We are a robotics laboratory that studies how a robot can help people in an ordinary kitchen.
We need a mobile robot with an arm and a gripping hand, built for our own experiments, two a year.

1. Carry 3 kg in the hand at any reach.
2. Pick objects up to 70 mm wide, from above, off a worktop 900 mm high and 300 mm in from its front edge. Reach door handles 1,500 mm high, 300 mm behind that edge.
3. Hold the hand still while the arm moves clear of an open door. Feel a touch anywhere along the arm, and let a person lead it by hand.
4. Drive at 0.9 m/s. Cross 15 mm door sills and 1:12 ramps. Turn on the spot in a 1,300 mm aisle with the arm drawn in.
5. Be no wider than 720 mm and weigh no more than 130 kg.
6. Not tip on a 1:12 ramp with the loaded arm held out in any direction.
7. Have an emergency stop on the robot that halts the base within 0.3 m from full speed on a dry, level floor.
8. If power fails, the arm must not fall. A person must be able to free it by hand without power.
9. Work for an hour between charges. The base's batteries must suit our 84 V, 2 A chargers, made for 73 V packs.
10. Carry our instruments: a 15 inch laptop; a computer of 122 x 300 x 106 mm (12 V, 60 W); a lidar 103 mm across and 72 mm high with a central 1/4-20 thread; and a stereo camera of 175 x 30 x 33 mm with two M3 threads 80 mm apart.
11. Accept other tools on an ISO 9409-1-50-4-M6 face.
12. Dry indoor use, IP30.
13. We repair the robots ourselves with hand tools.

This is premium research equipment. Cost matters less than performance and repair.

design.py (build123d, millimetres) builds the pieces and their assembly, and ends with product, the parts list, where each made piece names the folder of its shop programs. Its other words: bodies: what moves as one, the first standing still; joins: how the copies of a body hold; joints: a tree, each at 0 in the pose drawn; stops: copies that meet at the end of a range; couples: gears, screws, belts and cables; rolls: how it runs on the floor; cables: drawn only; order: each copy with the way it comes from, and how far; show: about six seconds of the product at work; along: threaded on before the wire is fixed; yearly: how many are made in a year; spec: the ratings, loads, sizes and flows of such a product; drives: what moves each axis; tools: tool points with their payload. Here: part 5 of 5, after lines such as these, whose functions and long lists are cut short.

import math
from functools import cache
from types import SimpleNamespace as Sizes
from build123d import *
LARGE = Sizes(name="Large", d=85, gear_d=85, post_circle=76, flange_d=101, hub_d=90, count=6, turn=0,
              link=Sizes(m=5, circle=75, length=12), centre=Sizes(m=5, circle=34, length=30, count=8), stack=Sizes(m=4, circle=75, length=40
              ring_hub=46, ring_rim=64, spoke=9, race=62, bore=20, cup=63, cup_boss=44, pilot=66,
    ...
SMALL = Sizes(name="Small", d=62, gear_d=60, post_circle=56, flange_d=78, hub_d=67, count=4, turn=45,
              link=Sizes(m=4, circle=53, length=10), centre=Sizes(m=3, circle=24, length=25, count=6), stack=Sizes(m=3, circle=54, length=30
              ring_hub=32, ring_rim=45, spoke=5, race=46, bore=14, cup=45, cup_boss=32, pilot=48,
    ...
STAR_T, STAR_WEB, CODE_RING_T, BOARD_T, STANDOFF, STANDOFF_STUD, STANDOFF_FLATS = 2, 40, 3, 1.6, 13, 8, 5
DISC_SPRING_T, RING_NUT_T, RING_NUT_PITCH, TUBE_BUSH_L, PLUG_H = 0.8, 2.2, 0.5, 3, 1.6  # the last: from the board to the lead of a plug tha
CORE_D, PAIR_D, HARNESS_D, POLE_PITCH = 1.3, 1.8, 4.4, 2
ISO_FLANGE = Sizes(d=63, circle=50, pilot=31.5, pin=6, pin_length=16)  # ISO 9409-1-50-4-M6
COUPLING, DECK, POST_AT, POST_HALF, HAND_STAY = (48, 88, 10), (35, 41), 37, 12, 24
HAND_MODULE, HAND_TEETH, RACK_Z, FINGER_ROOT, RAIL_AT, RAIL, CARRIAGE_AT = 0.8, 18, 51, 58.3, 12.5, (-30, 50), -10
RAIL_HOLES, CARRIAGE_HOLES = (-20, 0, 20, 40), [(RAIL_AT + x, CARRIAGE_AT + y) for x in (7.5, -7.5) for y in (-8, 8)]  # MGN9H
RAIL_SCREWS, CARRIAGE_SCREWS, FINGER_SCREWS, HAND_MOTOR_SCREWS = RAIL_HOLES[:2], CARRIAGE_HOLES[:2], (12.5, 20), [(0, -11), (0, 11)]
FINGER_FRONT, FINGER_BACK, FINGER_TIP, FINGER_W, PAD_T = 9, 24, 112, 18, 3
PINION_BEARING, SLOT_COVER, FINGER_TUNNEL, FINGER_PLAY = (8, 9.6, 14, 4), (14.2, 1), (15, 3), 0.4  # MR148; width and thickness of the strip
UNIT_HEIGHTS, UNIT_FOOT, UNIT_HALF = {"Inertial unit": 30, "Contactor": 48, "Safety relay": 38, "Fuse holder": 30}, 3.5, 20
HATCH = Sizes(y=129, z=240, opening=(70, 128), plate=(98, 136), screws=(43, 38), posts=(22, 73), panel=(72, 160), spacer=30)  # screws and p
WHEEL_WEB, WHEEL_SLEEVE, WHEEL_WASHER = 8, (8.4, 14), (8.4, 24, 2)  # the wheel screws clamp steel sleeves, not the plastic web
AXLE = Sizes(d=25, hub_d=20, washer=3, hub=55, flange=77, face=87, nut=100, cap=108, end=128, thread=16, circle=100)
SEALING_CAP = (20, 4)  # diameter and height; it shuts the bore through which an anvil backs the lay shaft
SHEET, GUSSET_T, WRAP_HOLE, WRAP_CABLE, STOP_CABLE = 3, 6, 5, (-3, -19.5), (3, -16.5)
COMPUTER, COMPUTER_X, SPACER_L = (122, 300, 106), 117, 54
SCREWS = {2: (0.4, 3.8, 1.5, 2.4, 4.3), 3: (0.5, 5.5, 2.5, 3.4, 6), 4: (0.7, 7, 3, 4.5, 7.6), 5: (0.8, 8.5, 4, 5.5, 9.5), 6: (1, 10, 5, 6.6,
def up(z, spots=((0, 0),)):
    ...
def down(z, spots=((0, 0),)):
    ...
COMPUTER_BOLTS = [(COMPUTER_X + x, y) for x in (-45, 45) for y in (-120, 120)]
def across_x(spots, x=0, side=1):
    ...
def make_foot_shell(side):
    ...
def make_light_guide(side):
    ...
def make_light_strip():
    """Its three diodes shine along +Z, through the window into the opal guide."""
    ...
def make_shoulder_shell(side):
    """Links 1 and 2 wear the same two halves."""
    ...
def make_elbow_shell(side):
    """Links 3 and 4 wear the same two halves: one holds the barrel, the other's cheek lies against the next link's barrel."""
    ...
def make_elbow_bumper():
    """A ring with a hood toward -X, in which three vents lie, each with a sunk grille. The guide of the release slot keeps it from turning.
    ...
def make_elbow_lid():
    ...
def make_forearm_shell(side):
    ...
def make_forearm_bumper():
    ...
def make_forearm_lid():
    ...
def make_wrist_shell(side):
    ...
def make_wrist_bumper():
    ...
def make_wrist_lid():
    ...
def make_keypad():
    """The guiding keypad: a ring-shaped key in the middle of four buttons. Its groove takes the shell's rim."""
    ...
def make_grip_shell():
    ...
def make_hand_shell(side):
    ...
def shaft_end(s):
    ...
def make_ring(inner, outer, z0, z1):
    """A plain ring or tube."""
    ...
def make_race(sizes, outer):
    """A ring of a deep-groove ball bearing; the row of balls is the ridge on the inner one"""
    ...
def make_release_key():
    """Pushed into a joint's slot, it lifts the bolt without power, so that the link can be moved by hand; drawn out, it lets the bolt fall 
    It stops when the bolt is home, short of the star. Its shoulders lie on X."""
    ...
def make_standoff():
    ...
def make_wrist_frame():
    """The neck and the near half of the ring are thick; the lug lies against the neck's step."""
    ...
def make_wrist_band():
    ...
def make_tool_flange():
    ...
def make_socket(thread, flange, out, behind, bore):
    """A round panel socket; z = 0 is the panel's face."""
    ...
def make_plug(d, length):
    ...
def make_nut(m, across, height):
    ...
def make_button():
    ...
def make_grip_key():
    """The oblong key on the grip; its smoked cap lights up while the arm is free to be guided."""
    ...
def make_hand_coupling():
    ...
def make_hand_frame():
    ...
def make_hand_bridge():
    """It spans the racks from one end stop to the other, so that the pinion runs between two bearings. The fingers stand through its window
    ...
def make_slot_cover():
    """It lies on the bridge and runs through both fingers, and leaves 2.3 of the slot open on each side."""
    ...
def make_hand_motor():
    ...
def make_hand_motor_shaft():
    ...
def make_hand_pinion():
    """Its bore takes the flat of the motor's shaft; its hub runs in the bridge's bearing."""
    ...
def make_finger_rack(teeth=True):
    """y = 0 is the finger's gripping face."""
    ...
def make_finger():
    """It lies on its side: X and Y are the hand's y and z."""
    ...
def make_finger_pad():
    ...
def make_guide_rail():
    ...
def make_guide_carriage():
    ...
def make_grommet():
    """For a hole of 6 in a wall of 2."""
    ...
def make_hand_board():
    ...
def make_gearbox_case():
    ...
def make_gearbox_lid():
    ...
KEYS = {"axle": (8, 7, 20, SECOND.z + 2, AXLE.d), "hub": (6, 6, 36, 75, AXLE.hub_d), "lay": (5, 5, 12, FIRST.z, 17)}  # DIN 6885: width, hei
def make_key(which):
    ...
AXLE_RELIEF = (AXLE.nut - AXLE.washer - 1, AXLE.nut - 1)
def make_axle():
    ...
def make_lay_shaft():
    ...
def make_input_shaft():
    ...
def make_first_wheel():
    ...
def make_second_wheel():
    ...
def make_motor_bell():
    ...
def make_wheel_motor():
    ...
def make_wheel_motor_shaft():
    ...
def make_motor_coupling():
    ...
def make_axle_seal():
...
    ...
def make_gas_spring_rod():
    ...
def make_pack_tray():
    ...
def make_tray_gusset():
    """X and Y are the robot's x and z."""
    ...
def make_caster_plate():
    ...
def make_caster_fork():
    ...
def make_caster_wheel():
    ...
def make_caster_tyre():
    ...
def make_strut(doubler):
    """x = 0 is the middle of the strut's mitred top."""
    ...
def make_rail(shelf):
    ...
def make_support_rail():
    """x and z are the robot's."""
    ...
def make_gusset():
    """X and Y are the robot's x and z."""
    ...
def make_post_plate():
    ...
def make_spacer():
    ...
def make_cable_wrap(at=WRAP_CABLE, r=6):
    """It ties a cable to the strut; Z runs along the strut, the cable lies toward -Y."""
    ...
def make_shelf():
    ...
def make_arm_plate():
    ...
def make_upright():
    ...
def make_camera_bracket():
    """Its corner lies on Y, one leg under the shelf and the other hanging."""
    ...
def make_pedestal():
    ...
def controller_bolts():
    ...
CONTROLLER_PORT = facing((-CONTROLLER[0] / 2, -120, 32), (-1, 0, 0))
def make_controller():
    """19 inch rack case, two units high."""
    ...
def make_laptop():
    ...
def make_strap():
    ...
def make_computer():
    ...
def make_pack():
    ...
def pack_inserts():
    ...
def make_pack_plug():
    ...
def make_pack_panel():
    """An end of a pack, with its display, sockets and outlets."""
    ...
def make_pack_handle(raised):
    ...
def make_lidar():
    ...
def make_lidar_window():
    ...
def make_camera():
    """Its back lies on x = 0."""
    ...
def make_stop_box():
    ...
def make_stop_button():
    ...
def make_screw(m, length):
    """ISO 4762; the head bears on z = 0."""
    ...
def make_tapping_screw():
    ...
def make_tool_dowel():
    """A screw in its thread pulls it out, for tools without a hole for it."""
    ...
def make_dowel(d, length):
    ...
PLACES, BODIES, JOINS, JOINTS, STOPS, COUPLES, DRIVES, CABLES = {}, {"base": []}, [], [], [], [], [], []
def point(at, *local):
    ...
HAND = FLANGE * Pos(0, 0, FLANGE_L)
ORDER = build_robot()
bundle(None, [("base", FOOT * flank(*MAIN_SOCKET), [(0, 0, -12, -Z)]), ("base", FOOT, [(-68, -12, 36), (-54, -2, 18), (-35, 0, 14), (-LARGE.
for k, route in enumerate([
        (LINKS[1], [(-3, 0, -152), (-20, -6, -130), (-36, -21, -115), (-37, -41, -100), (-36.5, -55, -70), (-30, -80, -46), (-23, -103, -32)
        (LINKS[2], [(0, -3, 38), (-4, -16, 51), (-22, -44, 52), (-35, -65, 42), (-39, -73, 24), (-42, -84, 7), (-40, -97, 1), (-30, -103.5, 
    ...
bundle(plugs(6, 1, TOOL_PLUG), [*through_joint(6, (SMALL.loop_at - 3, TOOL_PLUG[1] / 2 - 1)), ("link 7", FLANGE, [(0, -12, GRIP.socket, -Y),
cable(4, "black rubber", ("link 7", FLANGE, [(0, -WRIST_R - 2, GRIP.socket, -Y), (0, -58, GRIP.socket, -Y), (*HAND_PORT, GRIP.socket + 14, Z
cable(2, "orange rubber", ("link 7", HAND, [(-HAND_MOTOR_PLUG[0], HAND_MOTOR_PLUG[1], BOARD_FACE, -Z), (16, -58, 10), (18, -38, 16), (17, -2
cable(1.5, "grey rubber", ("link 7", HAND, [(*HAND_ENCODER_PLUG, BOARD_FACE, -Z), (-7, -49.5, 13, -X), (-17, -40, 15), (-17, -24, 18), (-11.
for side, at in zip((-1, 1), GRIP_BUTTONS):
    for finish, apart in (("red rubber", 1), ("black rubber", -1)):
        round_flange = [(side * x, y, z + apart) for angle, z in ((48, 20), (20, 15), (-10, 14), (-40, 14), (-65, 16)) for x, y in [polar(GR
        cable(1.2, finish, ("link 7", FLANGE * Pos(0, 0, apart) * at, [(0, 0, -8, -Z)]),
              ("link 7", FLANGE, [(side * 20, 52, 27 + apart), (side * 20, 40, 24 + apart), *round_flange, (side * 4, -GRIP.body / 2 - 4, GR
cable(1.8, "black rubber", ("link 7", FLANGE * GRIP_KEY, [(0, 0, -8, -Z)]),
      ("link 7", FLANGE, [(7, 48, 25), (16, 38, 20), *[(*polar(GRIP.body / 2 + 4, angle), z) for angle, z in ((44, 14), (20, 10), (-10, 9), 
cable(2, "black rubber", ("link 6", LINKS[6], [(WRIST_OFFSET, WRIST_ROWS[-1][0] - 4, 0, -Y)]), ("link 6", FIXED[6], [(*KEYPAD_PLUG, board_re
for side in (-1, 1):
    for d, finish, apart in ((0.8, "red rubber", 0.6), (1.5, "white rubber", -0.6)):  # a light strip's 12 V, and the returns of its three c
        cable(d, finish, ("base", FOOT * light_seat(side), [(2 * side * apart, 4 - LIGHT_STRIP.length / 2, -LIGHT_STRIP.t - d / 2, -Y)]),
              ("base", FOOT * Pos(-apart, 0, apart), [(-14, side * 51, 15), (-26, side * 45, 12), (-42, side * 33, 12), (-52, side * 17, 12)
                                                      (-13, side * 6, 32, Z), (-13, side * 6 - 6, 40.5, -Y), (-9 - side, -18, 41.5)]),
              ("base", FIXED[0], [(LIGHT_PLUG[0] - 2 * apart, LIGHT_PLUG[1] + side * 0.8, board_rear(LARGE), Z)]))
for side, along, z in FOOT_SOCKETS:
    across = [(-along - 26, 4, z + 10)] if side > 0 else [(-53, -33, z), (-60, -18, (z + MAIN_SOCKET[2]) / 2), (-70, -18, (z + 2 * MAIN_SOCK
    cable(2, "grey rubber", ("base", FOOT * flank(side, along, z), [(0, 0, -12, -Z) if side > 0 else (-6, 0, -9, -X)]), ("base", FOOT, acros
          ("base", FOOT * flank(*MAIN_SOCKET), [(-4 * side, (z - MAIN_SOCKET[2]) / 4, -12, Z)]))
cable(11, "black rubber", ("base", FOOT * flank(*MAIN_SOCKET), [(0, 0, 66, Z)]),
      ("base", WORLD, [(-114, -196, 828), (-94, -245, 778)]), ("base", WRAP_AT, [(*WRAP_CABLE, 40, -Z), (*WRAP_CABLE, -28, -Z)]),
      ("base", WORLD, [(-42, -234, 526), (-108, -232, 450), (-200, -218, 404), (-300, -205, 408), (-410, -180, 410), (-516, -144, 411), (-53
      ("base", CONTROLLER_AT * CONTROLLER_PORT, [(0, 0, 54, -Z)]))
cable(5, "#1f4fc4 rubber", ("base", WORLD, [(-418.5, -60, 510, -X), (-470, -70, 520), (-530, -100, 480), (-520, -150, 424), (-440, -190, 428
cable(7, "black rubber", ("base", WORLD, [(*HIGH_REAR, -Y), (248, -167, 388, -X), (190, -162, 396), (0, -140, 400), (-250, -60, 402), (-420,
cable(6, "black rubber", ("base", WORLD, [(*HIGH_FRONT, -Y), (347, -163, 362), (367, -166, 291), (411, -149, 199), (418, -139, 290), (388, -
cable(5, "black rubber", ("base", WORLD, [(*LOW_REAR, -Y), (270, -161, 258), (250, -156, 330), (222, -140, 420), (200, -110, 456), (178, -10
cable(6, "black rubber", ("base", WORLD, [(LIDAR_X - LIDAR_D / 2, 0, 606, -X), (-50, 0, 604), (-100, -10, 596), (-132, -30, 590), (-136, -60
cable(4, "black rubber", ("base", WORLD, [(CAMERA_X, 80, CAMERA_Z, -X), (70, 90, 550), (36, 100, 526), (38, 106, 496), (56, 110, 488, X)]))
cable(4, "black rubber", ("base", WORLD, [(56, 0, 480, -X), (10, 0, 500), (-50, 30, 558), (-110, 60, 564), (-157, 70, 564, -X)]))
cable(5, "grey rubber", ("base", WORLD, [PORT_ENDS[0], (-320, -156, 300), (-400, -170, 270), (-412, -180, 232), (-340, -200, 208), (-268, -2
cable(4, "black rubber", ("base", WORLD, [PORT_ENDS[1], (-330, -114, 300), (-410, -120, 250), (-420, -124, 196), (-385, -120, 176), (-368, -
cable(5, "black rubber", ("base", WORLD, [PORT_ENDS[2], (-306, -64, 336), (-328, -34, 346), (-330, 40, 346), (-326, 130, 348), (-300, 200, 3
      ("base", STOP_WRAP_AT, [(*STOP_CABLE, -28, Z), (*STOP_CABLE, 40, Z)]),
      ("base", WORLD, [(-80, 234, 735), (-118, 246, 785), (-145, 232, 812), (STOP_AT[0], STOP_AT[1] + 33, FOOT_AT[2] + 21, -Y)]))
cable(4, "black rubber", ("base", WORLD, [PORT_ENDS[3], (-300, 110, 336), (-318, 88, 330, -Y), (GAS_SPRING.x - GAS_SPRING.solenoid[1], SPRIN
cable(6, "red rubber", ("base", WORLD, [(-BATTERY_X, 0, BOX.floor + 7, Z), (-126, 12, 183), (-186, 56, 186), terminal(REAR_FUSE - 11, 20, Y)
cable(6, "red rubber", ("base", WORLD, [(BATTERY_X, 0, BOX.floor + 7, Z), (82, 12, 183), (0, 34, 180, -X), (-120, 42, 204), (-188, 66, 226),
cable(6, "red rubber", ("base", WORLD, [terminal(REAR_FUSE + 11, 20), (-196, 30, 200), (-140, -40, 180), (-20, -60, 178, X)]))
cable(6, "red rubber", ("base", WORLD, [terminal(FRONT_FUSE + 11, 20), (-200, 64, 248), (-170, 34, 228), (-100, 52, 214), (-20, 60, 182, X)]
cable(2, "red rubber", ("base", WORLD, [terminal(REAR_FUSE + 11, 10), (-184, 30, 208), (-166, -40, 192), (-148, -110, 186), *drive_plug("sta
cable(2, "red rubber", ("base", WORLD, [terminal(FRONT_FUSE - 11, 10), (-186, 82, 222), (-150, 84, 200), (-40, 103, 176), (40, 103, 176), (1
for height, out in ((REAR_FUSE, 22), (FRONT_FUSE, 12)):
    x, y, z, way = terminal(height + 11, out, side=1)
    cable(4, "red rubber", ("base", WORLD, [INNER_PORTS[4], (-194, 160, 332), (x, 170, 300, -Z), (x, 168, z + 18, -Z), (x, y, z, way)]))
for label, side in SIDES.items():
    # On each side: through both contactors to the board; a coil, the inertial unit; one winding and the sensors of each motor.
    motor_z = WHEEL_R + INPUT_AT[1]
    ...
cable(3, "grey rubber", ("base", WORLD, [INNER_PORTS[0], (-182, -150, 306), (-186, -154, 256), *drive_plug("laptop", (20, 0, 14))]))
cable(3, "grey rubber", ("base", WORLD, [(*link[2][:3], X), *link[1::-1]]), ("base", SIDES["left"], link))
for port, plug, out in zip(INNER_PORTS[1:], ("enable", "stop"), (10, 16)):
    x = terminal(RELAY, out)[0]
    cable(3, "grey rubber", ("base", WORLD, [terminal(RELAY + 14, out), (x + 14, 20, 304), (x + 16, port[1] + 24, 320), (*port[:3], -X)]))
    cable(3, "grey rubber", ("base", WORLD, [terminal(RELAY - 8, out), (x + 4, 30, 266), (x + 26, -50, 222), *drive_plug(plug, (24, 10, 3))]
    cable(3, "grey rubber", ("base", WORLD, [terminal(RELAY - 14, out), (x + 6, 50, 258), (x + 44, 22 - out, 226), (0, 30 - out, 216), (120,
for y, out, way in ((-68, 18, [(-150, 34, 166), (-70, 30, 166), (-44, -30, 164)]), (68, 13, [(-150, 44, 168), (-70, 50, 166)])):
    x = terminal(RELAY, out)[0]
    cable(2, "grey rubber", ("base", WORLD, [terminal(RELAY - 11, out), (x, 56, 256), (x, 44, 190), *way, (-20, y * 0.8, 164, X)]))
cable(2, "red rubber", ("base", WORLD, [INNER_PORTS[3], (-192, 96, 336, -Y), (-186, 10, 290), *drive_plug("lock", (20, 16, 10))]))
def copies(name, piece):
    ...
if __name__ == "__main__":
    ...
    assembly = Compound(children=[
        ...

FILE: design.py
        *copies("Wrist frame", make_wrist_frame()),  # Wrist frame
        *copies("Wrist band", make_wrist_band()),  # Wrist band
        *copies("Tool flange", make_tool_flange()),  # Tool flange
        *copies("Foot front shell", make_foot_shell(1)),  # Foot front shell
        *copies("Foot back shell", make_foot_shell(-1)),  # Foot back shell
        *copies("Shoulder front shell", make_shoulder_shell(1)),  # Shoulder front shell
        *copies("Shoulder back shell", make_shoulder_shell(-1)),  # Shoulder back shell
        *copies("Forearm front shell", make_forearm_shell(1)),  # Forearm front shell
        *copies("Forearm back shell", make_forearm_shell(-1)),  # Forearm back shell
        *copies("Wrist front shell", make_wrist_shell(1)),  # Wrist front shell
        *copies("Wrist back shell", make_wrist_shell(-1)),  # Wrist back shell
        *copies("Hand front shell", make_hand_shell(1)),  # Hand front shell
        *copies("Hand back shell", make_hand_shell(-1)),  # Hand back shell
        *copies("Elbow barrel shell", make_elbow_shell(1)),  # Elbow barrel shell
        *copies("Elbow cheek shell", make_elbow_shell(-1)),  # Elbow cheek shell
        *copies("Grip shell", make_grip_shell()),  # Grip shell
        *copies("Elbow bumper", make_elbow_bumper()),  # Elbow bumper
        *copies("Elbow lid", make_elbow_lid()),  # Elbow lid
        *copies("Forearm bumper", make_forearm_bumper()),  # Forearm bumper
        *copies("Forearm lid", make_forearm_lid()),  # Forearm lid
        *copies("Wrist bumper", make_wrist_bumper()),  # Wrist bumper
        *copies("Wrist lid", make_wrist_lid()),  # Wrist lid
        *copies("Near light guide", make_light_guide(-1)),  # Near light guide
        *copies("Far light guide", make_light_guide(1)),  # Far light guide
        *copies("Light strip", make_light_strip()),  # Light strip
        *copies("Release key", make_release_key()),  # Release key
        *copies("Grip key", make_grip_key()),  # Grip key
        *copies("Keypad", make_keypad()),  # Keypad
        *copies("Grip button", make_button()),  # Grip button
        *copies("Hand socket", make_socket(8, 11, 9, 8, 6)),  # Hand socket
        *copies("Signal socket", make_socket(12, 15, 11, 12, 9)),  # Signal socket
        *copies("Base socket", make_socket(16, 22, 12, 18, 13)),  # Base socket
        *copies("Charge socket", make_socket(20, 26, 12, 18, 17)),  # Charge socket
        *copies("Arm socket", make_socket(20, 26, 12, 12, 17)),  # Arm socket
        *copies("Socket nut M12", make_nut(12, 15, 3)),  # Socket nut M12
        *copies("Socket nut M16", make_nut(16, 20, 4)),  # Socket nut M16
        *copies("Socket nut M20", make_nut(20, 24, 4)),  # Socket nut M20
        *copies("Arm plug", make_plug(22, 62)),  # Arm plug
        *copies("Base plug", make_plug(18, 40)),  # Base plug
        *copies("Hand coupling", make_hand_coupling()),  # Hand coupling
        *copies("Hand frame", make_hand_frame()),  # Hand frame
        *copies("Hand motor", make_hand_motor()),  # Hand motor
        *copies("Hand motor shaft", make_hand_motor_shaft()),  # Hand motor shaft
        *copies("Hand pinion", make_hand_pinion()),  # Hand pinion
        *copies("Pinion bearing inner ring", make_race(PINION_BEARING, outer=False)),  # Pinion bearing inner ring
        *copies("Pinion bearing outer ring", make_race(PINION_BEARING, outer=True)),  # Pinion bearing outer ring
        *copies("Hand bridge", make_hand_bridge()),  # Hand bridge
        *copies("Slot cover", make_slot_cover()),  # Slot cover
        *copies("Finger rack", make_finger_rack()),  # Finger rack
        *copies("Finger", make_finger()),  # Finger
        *copies("Finger pad", make_finger_pad()),  # Finger pad
        *copies("Guide rail", make_guide_rail()),  # Guide rail
        *copies("Guide carriage", make_guide_carriage()),  # Guide carriage
        *copies("Hand board", make_hand_board()),  # Hand board
        *copies("Grommet", make_grommet()),  # Grommet
        *copies("Gearbox case", make_gearbox_case()),  # Gearbox case
        *copies("Gearbox lid", make_gearbox_lid()),  # Gearbox lid
        *copies("Axle", make_axle()),  # Axle
        *copies("Lay shaft", make_lay_shaft()),  # Lay shaft
        *copies("Input shaft", make_input_shaft()),  # Input shaft
        *copies("First wheel", make_first_wheel()),  # First wheel
        *copies("Second wheel", make_second_wheel()),  # Second wheel
        *copies("Motor bell", make_motor_bell()),  # Motor bell
        *copies("Wheel motor", make_wheel_motor()),  # Wheel motor
        *copies("Wheel motor shaft", make_wheel_motor_shaft()),  # Wheel motor shaft
        *copies("Motor coupling", make_motor_coupling()),  # Motor coupling
        *copies("Axle seal", make_axle_seal()),  # Axle seal
        *copies("Sealing cap", make_sealing_cap()),  # Sealing cap
        *copies("Wheel hub", make_wheel_hub()),  # Wheel hub
        *copies("Rim", make_rim()),  # Rim
        *copies("Wheel sleeve", make_wheel_sleeve()),  # Wheel sleeve
        *copies("Tyre", make_tyre()),  # Tyre
        *copies("Wheel disc", make_wheel_disc()),  # Wheel disc
        *copies("Dash", make_dash()),  # Dash
        *copies("Hub cap", make_hub_cap()),  # Hub cap
        *copies("Side plate", make_side_plate()),  # Side plate
        *copies("Battery", make_battery()),  # Battery
        *copies("Caster arm", make_caster_arm()),  # Caster arm
        *copies("Caster rail", make_caster_rail()),  # Caster rail
        *copies("Caster carriage", make_caster_carriage()),  # Caster carriage
        *copies("Spring link", make_spring_link()),  # Spring link
        *copies("Spring post", make_spring_post()),  # Spring post
        *copies("Gas spring tube", make_gas_spring_tube()),  # Gas spring tube
        *copies("Gas spring rod", make_gas_spring_rod()),  # Gas spring rod
        *copies("Tray gusset", make_tray_gusset()),  # Tray gusset
        *copies("Pack tray", make_pack_tray()),  # Pack tray
        *copies("Caster plate", make_caster_plate()),  # Caster plate
        *copies("Caster fork", make_caster_fork()),  # Caster fork
        *copies("Caster wheel", make_caster_wheel()),  # Caster wheel
        *copies("Caster tyre", make_caster_tyre()),  # Caster tyre
        *copies("Support rail", make_support_rail()),  # Support rail
        *copies("Gusset", make_gusset()),  # Gusset
        *copies("Post plate", make_post_plate()),  # Post plate
        *copies("Shelf", make_shelf()),  # Shelf
        *copies("Arm plate", make_arm_plate()),  # Arm plate
        *copies("Upright", make_upright()),  # Upright
        *copies("Camera bracket", make_camera_bracket()),  # Camera bracket
        *copies("Controller", make_controller()),  # Controller
        *copies("Laptop", make_laptop()),  # Laptop
        *copies("Computer", make_computer()),  # Computer
        *copies("Pack panel", make_pack_panel()),  # Pack panel
        *copies("Pack plug", make_pack_plug()),  # Pack plug
        *copies("Lidar", make_lidar()),  # Lidar
        *copies("Lidar window", make_lidar_window()),  # Lidar window
        *copies("Camera", make_camera()),  # Camera
        *copies("Stop box", make_stop_box()),  # Stop box
        *copies("Stop button", make_stop_button()),  # Stop button
        *copies("Standoff", make_standoff()),  # Standoff
        *copies("Axle key", make_key("axle")),  # Axle key
        *copies("Hub key", make_key("hub")),  # Hub key
        *copies("Lay key", make_key("lay")),  # Lay key
        *copies("Axle nut", make_nut(AXLE.thread, 24, AXLE.cap - AXLE.nut)),  # Axle nut
        *copies("Washer M8", make_ring(*WHEEL_WASHER[:2], 0, WHEEL_WASHER[2])),  # Washer M8
        *copies("Washer M16", make_ring(17, 30, 0, AXLE.washer)),  # Washer M16
        *copies("Washer M20", make_ring(21, 37, 0, AXLE.washer)),  # Washer M20
        *copies("Rear wall", make_end_wall(rear=True)),  # Rear wall
        *copies("Front wall", make_end_wall(rear=False)),  # Front wall
        *copies("Floor", make_floor()),  # Floor
        *copies("Cover", make_cover(1)),  # Cover
        *copies("Service lid", make_cover(-1)),  # Service lid
        *copies("Hatch", make_hatch()),  # Hatch
        *copies("Fuse panel", make_fuse_panel()),  # Fuse panel
        *copies("Panel spacer", make_ring(4.3, 8, 0, HATCH.spacer)),  # Panel spacer
        *copies("Inertial unit", make_floor_unit(UNIT_HEIGHTS["Inertial unit"])),  # Inertial unit
        *copies("Contactor", make_floor_unit(UNIT_HEIGHTS["Contactor"])),  # Contactor
        *copies("Safety relay", make_floor_unit(UNIT_HEIGHTS["Safety relay"])),  # Safety relay
        *copies("Fuse holder", make_floor_unit(UNIT_HEIGHTS["Fuse holder"])),  # Fuse holder
        *copies("Wheel drive board", make_drive_board()),  # Wheel drive board
        *copies("Strut", make_strut(doubler=False)),  # Strut
        *copies("Strut doubler", make_strut(doubler=True)),  # Strut doubler
        *copies("Top rail", make_rail(shelf=False)),  # Top rail
        *copies("Shelf rail", make_rail(shelf=True)),  # Shelf rail
        *copies("Lidar pedestal", make_pedestal()),  # Lidar pedestal
        *copies("Laptop strap", make_strap()),  # Laptop strap
        *copies("Power pack", make_pack()),  # Power pack
        *copies("Folded pack handle", make_pack_handle(raised=False)),  # Folded pack handle
        *copies("Raised pack handle", make_pack_handle(raised=True)),  # Raised pack handle
        *copies("Dowel 4x12", make_dowel(4, 12)),  # Dowel 4x12
        *copies("Dowel 5x16", make_dowel(5, 16)),  # Dowel 5x16
        *copies("Tool dowel", make_tool_dowel()),  # Tool dowel
        *copies("Shell screw", make_tapping_screw()),  # Shell screw
        *copies("Lidar screw", make_screw(6.35, 22.2)),  # Lidar screw
        *copies("Computer spacer", make_spacer()),  # Computer spacer
        *copies("Cable wrap", make_cable_wrap()),  # Cable wrap
        *copies("Stop cable wrap", make_cable_wrap(STOP_CABLE, 3)),  # Stop cable wrap
        *copies("Screw M2x10", make_screw(2, 10)),  # Screw M2x10
        *copies("Screw M3x6", make_screw(3, 6)),  # Screw M3x6
        *copies("Screw M3x8", make_screw(3, 8)),  # Screw M3x8
        *copies("Screw M3x10", make_screw(3, 10)),  # Screw M3x10
        *copies("Screw M3x20", make_screw(3, 20)),  # Screw M3x20
        *copies("Screw M3x25", make_screw(3, 25)),  # Screw M3x25
        *copies("Screw M3x30", make_screw(3, 30)),  # Screw M3x30
        *copies("Screw M4x8", make_screw(4, 8)),  # Screw M4x8
        *copies("Screw M4x10", make_screw(4, 10)),  # Screw M4x10
        *copies("Screw M4x20", make_screw(4, 20)),  # Screw M4x20
        *copies("Screw M4x30", make_screw(4, 30)),  # Screw M4x30
        *copies("Screw M4x35", make_screw(4, 35)),  # Screw M4x35
        *copies("Screw M4x40", make_screw(4, 40)),  # Screw M4x40
        *copies("Screw M4x45", make_screw(4, 45)),  # Screw M4x45
        *copies("Screw M4x65", make_screw(4, 65)),  # Screw M4x65
        *copies("Screw M5x12", make_screw(5, 12)),  # Screw M5x12
        *copies("Screw M5x14", make_screw(5, 14)),  # Screw M5x14
        *copies("Screw M5x16", make_screw(5, 16)),  # Screw M5x16
        *copies("Screw M5x20", make_screw(5, 20)),  # Screw M5x20
        *copies("Screw M5x25", make_screw(5, 25)),  # Screw M5x25
        *copies("Screw M5x30", make_screw(5, 30)),  # Screw M5x30
        *copies("Screw M5x45", make_screw(5, 45)),  # Screw M5x45
        *copies("Screw M5x55", make_screw(5, 55)),  # Screw M5x55
        *copies("Screw M6x12", make_screw(6, 12)),  # Screw M6x12
        *copies("Screw M6x14", make_screw(6, 14)),  # Screw M6x14
        *copies("Screw M6x16", make_screw(6, 16)),  # Screw M6x16
        *copies("Screw M6x18", make_screw(6, 18)),  # Screw M6x18
        *copies("Screw M6x20", make_screw(6, 20)),  # Screw M6x20
        *copies("Screw M6x25", make_screw(6, 25)),  # Screw M6x25
        *copies("Screw M6x35", make_screw(6, 35)),  # Screw M6x35
        *copies("Screw M6x40", make_screw(6, 40)),  # Screw M6x40
        *copies("Screw M8x20", make_screw(8, 20)),  # Screw M8x20
        *copies("Screw M8x25", make_screw(8, 25)),  # Screw M8x25
        *copies("Screw M8x35", make_screw(8, 35)),  # Screw M8x35
    ])


# ================================================================ product
ALUMINIUM, STRONG_ALUMINIUM, GEAR_STEEL = "aluminium 6061-T6", "aluminium 7075-T6", "alloy steel 42CrMo4"
WHITE, GREY, BLACK, BRIGHT = "#f2f2f4 plastic", "#3d4759 plastic", "#17191e paint", "aluminium"


def made(material, finish, *names, **more):
    return {name: {"folder": name.lower().replace(" ", "_"), "material": material, "finish": finish, **more} for name in names}


def bought(what, finish, material="steel", threads=(), **grams):
    """The parts of one bought unit, each with its grams."""
    return {name.replace("_", " "): {"bought": what, "finish": finish, "material": material, "grams": g, **({"threads": list(threads)} if threads else {})} for name, g in grams.items()}


def thread(d, places, depth, pitch=None, male=False):
    return [{"male": male, "d": d, "pitch": pitch or SCREWS[d][0], "from": point(at), "to": point(at, 0, 0, -depth)} for at in places]


def connector(d, behind, bore=None):
    return thread(d, up(0), behind, 1, male=True) + (thread(bore, up(12), 10, 1) if bore else [])


def module_pieces(s, motor, gear, grams):
    named = lambda *names: [f"{s.name} {name}" for name in names]
    unit = lambda what, finish, material="steel", **parts: bought(what, finish, material, **{f"{s.name}_{name}": g for name, g in parts.items()})
    # The gear's ring has the diameter and bolt circle of its catalogue size; the output bearing is ordered to suit it; gear teeth and rollers are not drawn
    nut_thread = lambda male: thread(s.star_seat, down(-shaft_end(s)), RING_NUT_T + DISC_SPRING_T * male, RING_NUT_PITCH, male)
    return {**made(ALUMINIUM, BRIGHT, *named("motor housing", "end plate", "mount flange", "cable tube", "joint cup", "link hub")), **made(STRONG_ALUMINIUM, BRIGHT, *named("torque ring")),
            **made(GEAR_STEEL, "blackened steel", *named("rotor shaft"), threads=nut_thread(True)), **made(GEAR_STEEL, "blackened steel", *named("brake star", "clamp ring")), **made("FR4", "green plastic", *named("drive board")),
            **unit(f"frameless brushless motor {motor}", "copper", stator=grams[0], magnet_ring=grams[1]),
            **unit(f"strain wave gear set, short cup, {gear}", "steel", wave_generator=grams[2], flexspline=grams[3], ring_gear=grams[4]),
            **unit(f"sealed crossed roller bearing with mounting holes {s.bore} x {s.d} x {s.bearing - s.ring}", "steel", roller_bearing_inner_ring=grams[5], roller_bearing_outer_ring=grams[6]),
            **unit(f"shaft seal {s.shaft_d} x {s.seal[0]} x {s.seal[1]}", "black rubber", "rubber NBR", shaft_seal=2),
            **unit("shaft seal {} x {} x {}".format(*s.nose_seal), "black rubber", "rubber NBR", nose_seal=round(s.nose_seal[0] / 16, 1)),
            **unit(f"wave spring for a bearing of {s.ball[2]}", "steel", "spring steel", wave_spring=1),
            **unit(f"brake solenoid {s.magnet_d} across, 48 V, 20 W to pull and 1 W to hold, with spring-driven locking bolt and hand release", "steel", brake_magnet=grams[7] - 2, brake_bolt=2),
            **bought(f"magnetic encoder ring {s.shaft_d + 10} across on a steel ring nut M{s.star_seat} x {RING_NUT_PITCH}", "dark grey plastic", threads=nut_thread(False), **{f"{s.name}_rotor_code_ring": 6}),
            **unit(f"disc spring {s.disc_spring[0]} x {s.star_seat + 0.2}, {s.disc_spring[1]} N as fitted", "steel", "spring steel", disc_spring=round(s.disc_spring[0] / 16, 1)),
            **unit(f"sintered bronze bush {s.tube_d} x {s.tube_d + 2} x {TUBE_BUSH_L}", "brass", "sintered bronze", tube_bush=round(s.tube_d / 15, 1)),
            **unit(f"nylon liner tube {s.tube_d - 2} x 0.5", "white plastic", "PA6", cable_liner=round(s.tube_d * s.tube_end / 800, 1)),
            **unit(f"slit rubber strain relief bush {HARNESS_D} x {s.tube_d + 1.5} x {s.hub_t}", "black rubber", "rubber", cable_bush=round(s.tube_d * s.hub_t / 70, 1)),
            **unit(f"insulating sleeve {s.lead_d} x 0.5", "white plastic", "PA6", lead_sleeve=0.05),
            **unit(f"absolute magnetic encoder ring {s.tube_d + 7} across on a clamp hub, 14 bit", "dark grey plastic", output_code_ring=3),
            **unit("shear strain gauge foil, two 1 kilohm bridges", "#b8742a plastic", "PET", gauge_foil=0.3)}


PIECES = {
    **module_pieces(LARGE, "69 x 22, 48 V, 1.2 N m, 2500 rpm, 7 A", "size 25, 100:1", (250, 70, 105, 40, 115, 200, 230, 11)),
    **module_pieces(SMALL, "50 x 15, 48 V, 0.28 N m, 3000 rpm, 2 A", "size 17, 100:1", (70, 22, 40, 15, 50, 80, 100, 7)),
    **made(ALUMINIUM, BRIGHT, "Shoulder frame", "Upper arm frame", "Elbow frame", "Forearm frame", "Forearm beam", "Wrist frame", "Wrist band", "Tool flange", "Hand coupling", "Hand frame", "Hand bridge", "Finger",
           "Gearbox case", "Gearbox lid", "Motor bell", "Lidar pedestal", "Camera bracket", "Shelf"),
    **made(ALUMINIUM, "#d9dbe2 paint", "Strut", "Strut doubler", "Top rail", "Shelf rail", "Support rail", "Gusset", "Arm plate", "Upright"),
    **made(ALUMINIUM, "#f2f2f4 paint", "Foot plate"),
    **made(ALUMINIUM, BLACK, "Side plate", "Rear wall", "Front wall", "Floor", "Cover", "Service lid", "Hatch", "Fuse panel", "Caster arm", "Spring link", "Spring post", "Pack tray", "Tray gusset", "Post plate", "Computer spacer"),
    **made(STRONG_ALUMINIUM, BRIGHT, "Finger rack", "Wheel hub"),
    **made(GEAR_STEEL, "blackened steel", "Lay shaft", "Input shaft", "First wheel", "Second wheel"), **made(GEAR_STEEL, "steel", "Hand pinion"),
    **made(GEAR_STEEL, "zinc steel", "Axle", threads=thread(AXLE.thread, up(AXLE.end), AXLE.end - AXLE_RELIEF[1], 1.5, male=True)),
    **made("stainless steel 303", "stainless steel", "Hub cap", threads=thread(AXLE.thread, up(AXLE.end + 1), AXLE.end + 1 - AXLE.cap, 1.5)),
    **made("PA12", WHITE, *[f"{link} {half} shell" for link in ("Foot", "Shoulder", "Forearm", "Wrist", "Hand") for half in ("front", "back")],
           "Elbow barrel shell", "Elbow cheek shell", "Grip shell", "Elbow lid", "Forearm lid", "Wrist lid"),
    **made("PA12", GREY, "Elbow bumper", "Forearm bumper", "Wrist bumper"),
    **made("acrylic", "#dfe6ff plastic", "Near light guide", "Far light guide"), **made("stainless steel 304", "stainless steel", "Release key", "Slot cover"),
    **bought("RGB LED strip 5 x 34 with its resistors and lead, 12 V 0.7 W", "white plastic", "PET", Light_strip=0.4),
    **bought("oblong push key 22 x 5 with LED and resistor, 48 V 0.2 W", "#2b2c31 plastic", "PC", Grip_key=1.5),
    **bought("ball bearing MR148-2Z, 8 x 14 x 4", "steel", Pinion_bearing_inner_ring=0.8, Pinion_bearing_outer_ring=1.4),
    **made("acrylic", "#d8d9e0 plastic", "Dash"),
    **made("ABS", "#1b1d26 plastic", "Wheel disc"),
    **made("FR4", "green plastic", "Hand board", "Wheel drive board"),
    **bought("guiding keypad with CAN bus, 48 V", GREY, "ABS", Keypad=18),
    **bought("push button 12 mm, 24 V", "black plastic", "ABS", Grip_button=3),
    **bought("M8 panel socket, 8 poles, 48 V 2 A", "steel", Hand_socket=5),
    **bought("M12 panel socket, 24 V", "steel", threads=connector(12, 12), Signal_socket=12),
    **bought("M16 panel socket, 48 V", "brass", threads=connector(16, 18, 13), Base_socket=25),
    **bought("M20 charge socket with shrouded contacts, 250 V 10 A", "brass", threads=connector(20, 18), Charge_socket=45),
    **bought("M20 hybrid panel socket, 48 V 20 A", "steel", threads=connector(20, 12, 17), Arm_socket=40),
    **{name: piece for d in (12, 16, 20) for name, piece in bought(f"panel nut M{d} x 1", "steel", threads=thread(d, down(0), 3 + (d > 12), 1), **{f"Socket_nut_M{d}": d / 2 - 4}).items()},
    **bought("hybrid cable plug, 48 V 20 A", "steel", threads=thread(17, down(0), 8, 1, male=True), Arm_plug=90),
    **bought("round cable plug, 48 V", "steel", threads=thread(13, down(0), 8, 1, male=True), Base_plug=35),
    **bought("flat brushless gear motor 32 x 27 with Hall encoder, 48 V, 1 N m rated, 2 N m peak, 66 rpm", "steel", threads=thread(3, up(DECK[0], HAND_MOTOR_SCREWS), 6), Hand_motor=110),
    **bought("flat brushless gear motor 32 x 27 with Hall encoder, 48 V, 1 N m rated, 2 N m peak, 66 rpm", "steel", Hand_motor_shaft=2.7),
    **bought("miniature linear guide MGN9H, 80 long", "steel", Guide_rail=30),
    **bought("miniature linear guide MGN9H, 80 long", "steel", threads=thread(3, up(RACK_Z, CARRIAGE_HOLES), 3.5), Guide_carriage=26),
    **bought("rubber grommet 4 x 6 x 2", "black rubber", "rubber", Grommet=0.2),
    **bought("rubber fingertip pad with M2 insert", "dark grey rubber", "rubber", thread(2, up(PAD_T), PAD_T - 0.4), Finger_pad=2),
    **bought("brushless servo motor, two windings, each with Hall sensors, 73 V, 2 N m rated, 4.5 N m peak at 2 x 10 A", "black paint", Wheel_motor=2750, Wheel_motor_shaft=48),
    **bought("elastomer jaw coupling 30 x 30 with clamp hubs, bores 10", BRIGHT, "aluminium", Motor_coupling=50),
    **bought("shaft seal 25 x 40 x 7", "black rubber", "rubber NBR", Axle_seal=8),
    **bought("rubber-coated sealing cap {} x {}".format(*SEALING_CAP), "black rubber", "rubber NBR", Sealing_cap=2),
    **{f"{which.title()} key": {"bought": f"parallel key DIN 6885 A {width} x {height} x {length}", "finish": "steel", "material": "steel"} for which, (width, height, length, *_) in KEYS.items()},
    **bought("14 inch wheel with air tyre 100/65-14", "#1b1d26 plastic", "PA6-GF30", Rim=1900),
    **bought("14 inch wheel with air tyre 100/65-14", "#232733 rubber", "rubber", Tyre=2600),
    **bought("swivel castor 150", "zinc steel", Caster_plate=300, Caster_fork=400),
    **bought("swivel castor 150", "#b9bec6 plastic", "PP", Caster_wheel=220),
    **bought("swivel castor 150", "#85868a rubber", "rubber", Caster_tyre=260),
    **bought("lithium iron phosphate battery 73 V 5.2 Ah with switch, protection board, thermistor and fuse, charged at 84 V 2 A", "black plastic", "ABS", Battery=5100),
    **bought("inertial unit, five gyroscopes, 12 V", "grey plastic", "ABS", Inertial_unit=120),
    **bought("two-pole contactor 100 V 50 A with mirror contact, coil 73 V", "black plastic", "PA6", Contactor=190),
    **bought("safety relay 12 V 2 W, two channels, contactor monitoring, three contacts that open at once and four after 0.6 s", "#d8b81c plastic", "PA6", Safety_relay=110),
    **bought("feed-through fuse holder 125 V 30 A, with a 1 A standby branch and a 3 A charge branch behind a diode", "black plastic", "PA6", Fuse_holder=50),
    **bought("linear ball guide HGW20CC on rail HGR20T, 160 long", "blackened steel", threads=thread(6, down(0, caster_wall_bolts()[0]), 10), Caster_rail=355),
    **bought("linear ball guide HGW20CC on rail HGR20T, 160 long", "blackened steel", Caster_carriage=400),
    **bought("damped locking gas spring 8/22, stroke 55, 180 N, holds 1500 N both ways until its solenoid, 73 V 6 W, frees it", "black paint", Gas_spring_tube=150, Gas_spring_rod=170),
    **bought("steel compression sleeve 8.4 x 14 x 8", "zinc steel", Wheel_sleeve=6),
    **bought("large washer ISO 7093 M8, 300 HV", "zinc steel", Washer_M8=6),
    **bought("spacer 4.3 x 8 x 30", BRIGHT, "aluminium", Panel_spacer=3),
    **bought("moulded plug of a power station's lead, 125 V 10 A", "black plastic", "PVC", Pack_plug=15),
    **bought("arm controller, 19 inch 2 U, 100 to 240 V in, 48 V 600 W out, limited to 12.5 A and fused", "#1d212b paint", threads=thread(5, down(0, controller_bolts()), 9) + thread(17, [CONTROLLER_PORT], 10, 1), Controller=7000),
    **bought("laptop computer 15 inch", "#23262c plastic", "ABS", Laptop=2600),
    **bought("hook-and-loop strap 48 wide with self-adhesive ends", "#34373f plastic", "fabric", Laptop_strap=20),
    **bought("adhesive cloth tape 48 wide", "#1b1d24 plastic", "fabric", Cable_wrap=2, Stop_cable_wrap=2),
    **bought("dowel ISO 8735 6 x 16 with inner thread M4", "steel", threads=thread(4, up(ISO_FLANGE.pin_length), 6), Tool_dowel=2.8),
    **bought("embedded computer, 12 V 60 W", "#141416 paint", "aluminium", thread(4, down(0, [(x - COMPUTER_X, y) for x, y in COMPUTER_BOLTS]), 10), Computer=2000),
    **bought("portable power station 300 Wh with 120 V 600 W inverter (1200 W surge), protection and fuse", "#e8921c plastic", "ABS", Power_pack=2700),
    **bought("portable power station 300 Wh with 120 V 600 W inverter (1200 W surge), protection and fuse", "#1c2736 plastic", "ABS", thread(5, pack_inserts(), 10), Pack_panel=90),
    **bought("portable power station 300 Wh with 120 V 600 W inverter (1200 W surge), protection and fuse", "#1c2736 plastic", "ABS", Folded_pack_handle=25, Raised_pack_handle=25),
    **bought("16-beam lidar, 12 V 8 W", BRIGHT, "aluminium", thread(6.35, down(0), 8, 1.27), Lidar=780),
    **bought("16-beam lidar, 12 V 8 W", "#0f1f22 plastic", "PC", Lidar_window=50),
    **bought("stereo depth camera, USB 5 V 2 W", BRIGHT, "aluminium", thread(3, across_x([(-40, 0), (40, 0)], 0, -1), 7), Camera=160),
    **bought("emergency stop button in a box, two channels", "#aab0ba plastic", "ABS", Stop_box=130),
    **bought("emergency stop button in a box, two channels", "#b3202a plastic", "ABS", Stop_button=30),
    **bought("hexagon standoff M3 x 13, 5 across flats, male and female", "brass", "brass", thread(3, up(0), STANDOFF_STUD, male=True) + thread(3, up(STANDOFF), 7), Standoff=2.2),
    **bought("socket screw 1/4-20 UNC x 7/8", "steel", threads=thread(6.35, up(0), 22.2, 1.27, male=True), Lidar_screw=8),
    "Axle nut": {"bought": "ISO4035 M16x1.5"}, "Washer M16": {"bought": "ISO7089 M16"}, "Washer M20": {"bought": "ISO7089 M20"}, "Shell screw": {"bought": "TAPPING 2.9x13"},
    # Socket screws are of class 12.9 and, like the ring nuts, are set with thread locker; washers are of 300 HV; ball bearings are sealed on both sides; the wheel gears run in fluid grease.
    **{name: {"bought": name.replace("Screw", "ISO4762").replace("Dowel", "ISO2338"), "finish": "zinc steel" if name.startswith("Screw") else "steel"} for name in PLACES if name.startswith(("Screw", "Dowel"))},
    **{name: {"bought": f"BEARING {name.split()[1]}"} for name in PLACES if name.startswith("Bearing")},
}

product = {
    "name": "Kitchen mobile manipulator",
    "yearly": 2,
    "pieces": PIECES,
    "bodies": BODIES,
    "joins": JOINS,
    "joints": JOINTS,
    "stops": STOPS,
    "couples": COUPLES,
    "drives": DRIVES,
    "tools": [{"on": "Tool flange-1", "at": point(HAND), "payload_kg": 3}],
    "rolls": {"along": [1, 0, 0], "wheels": [["right wheel", "Tyre-1"], ["left wheel", "Tyre-2"], ["rear caster wheel", "Caster tyre-1"], ["front caster wheel", "Caster tyre-2"]]},  # it also steers, by the difference of the two wheels' speeds

    # Supply rails
    # 73 V, 2 x 10 A (2 x 20 A peak): each battery, through one pole of each of the two contactors in series, to one wheel drive board (thick red). Each board drives one winding of each wheel motor (orange),
    #   reads its Hall sensors, and reads the inertial unit (grey). The wheels are braked by their motors alone.
    # 73 V standby, 1 A, from each battery's fuse holder behind the hatch: to that board's logic and its contactor's coil (thin red). It also precharges the bridges through 2 kilohm.
    #   From it the rear board feeds the gas spring's solenoid (0.08 A, fourth rear socket): only while the base drives, with the arm over its front half and at 0.5 m/s2 at most.
    # 84 V, 2 x 2 A: the mains charger, which stays at the wall, through the charge socket to each fuse holder (red); the diode there keeps the socket dead.
    # 120 V, 5 A (10 A surge): the upper power pack's inverter to the arm controller (black cord with earth); the lower pack tops up the upper one.
    # 12 V, 6 A: the lower power pack to the computer, which feeds and reads the lidar (12 V, 0.7 A) and the camera (USB, 0.4 A), and is linked to the laptop.
    # 48 V, 6 A (12.5 A peak, where the controller limits it), with the bus: the controller, by the thick black cable, to the foot; from there board to board through every cable tube,
    #   on two AWG 20 cores (grey) and two plug poles of 6.5 A each way, beside the bus pair (violet). On the last board a 2 A fuse feeds the keypad and, by the short lead, the hand board.
    #   The bus is CAN FD at 1 and 5 Mbit/s. The controller shares its 600 W among the axes, and slows them where full torque at full speed would ask more.
    #   Each joint's board drives its motor (orange; large: 7 A on two poles a phase; small: 2 A on one of 3.5 A) and its brake magnet (red), carries the read heads of both code rings, and amplifies the gauges (flat brown lead).
    #   The hand board drives the fingers' motor (orange), reads its encoder (grey), and through the hand socket reads the grip's two buttons and its key, and lights that key. The keypad hangs on the bus.
    #   The first joint's board switches the three colours of the foot's two light strips (12 V, 0.12 A: red feeds, white holds the three returns).
    #   The foot's four signal sockets are led to the arm socket.
    # Stop circuit, 12 V from the rear board: the mushroom button's two channels, through the third rear socket, feed the safety relay, which also watches the contactors' mirror contacts.
    #   At once it tells both wheel boards (enable plugs) to lock the rear caster and to brake, which takes 0.5 s and 0.25 m from full speed, and tells the arm controller (second rear socket) to stop.
    #   After 0.6 s it opens both coil circuits (stop plugs) and the arm's enable: the brake bolts fall in at rest, and the wheel boards, from standby, short the windings.
    #   They short them too if their bus passes 90 V. If power fails in motion, the brake stars slip.
    #   One second after the arm's power goes, relays on each joint's board short its motor's windings.
    # The laptop commands the arm through the blue Ethernet lead, and the base through the grey lead to the first rear socket; a grey lead carries that bus on to the front board.
    # The power packs are charged in place, at their own front sockets; the laptop runs on its own cells
    "cables": CABLES,
    "order": ORDER,
    "show": [
        {"light": True, "seconds": 0.2},
        {"move": {"J1": -35, "J2": -30, "J4": -25, "J6": -5, "roll": -200}, "seconds": 1.2},
        {"move": {"J1": 10, "J2": 18, "J3": -25, "J4": 5, "J5": 5, "J6": 10, "J7": -40, "roll": 0}, "seconds": 1.4},
        {"move": {"near finger": -22}, "seconds": 0.5},
        {"move": {"J1": -70, "J2": -25, "J3": -10, "J4": -15, "J5": 30, "J6": -10, "J7": -170}, "seconds": 1.6},
        {"move": {"J2": 5, "J5": 0, "near finger": 2}, "seconds": 0.7},
        {"move": {"J1": 0, "J2": 0, "J3": 0, "J4": 0, "J6": 0, "J7": 0, "near finger": 0}, "seconds": 1.2},
    ],
    "spec": {"grams": 100000, "size": [None, 637, None], "volts": 73, "ip": 30},
}
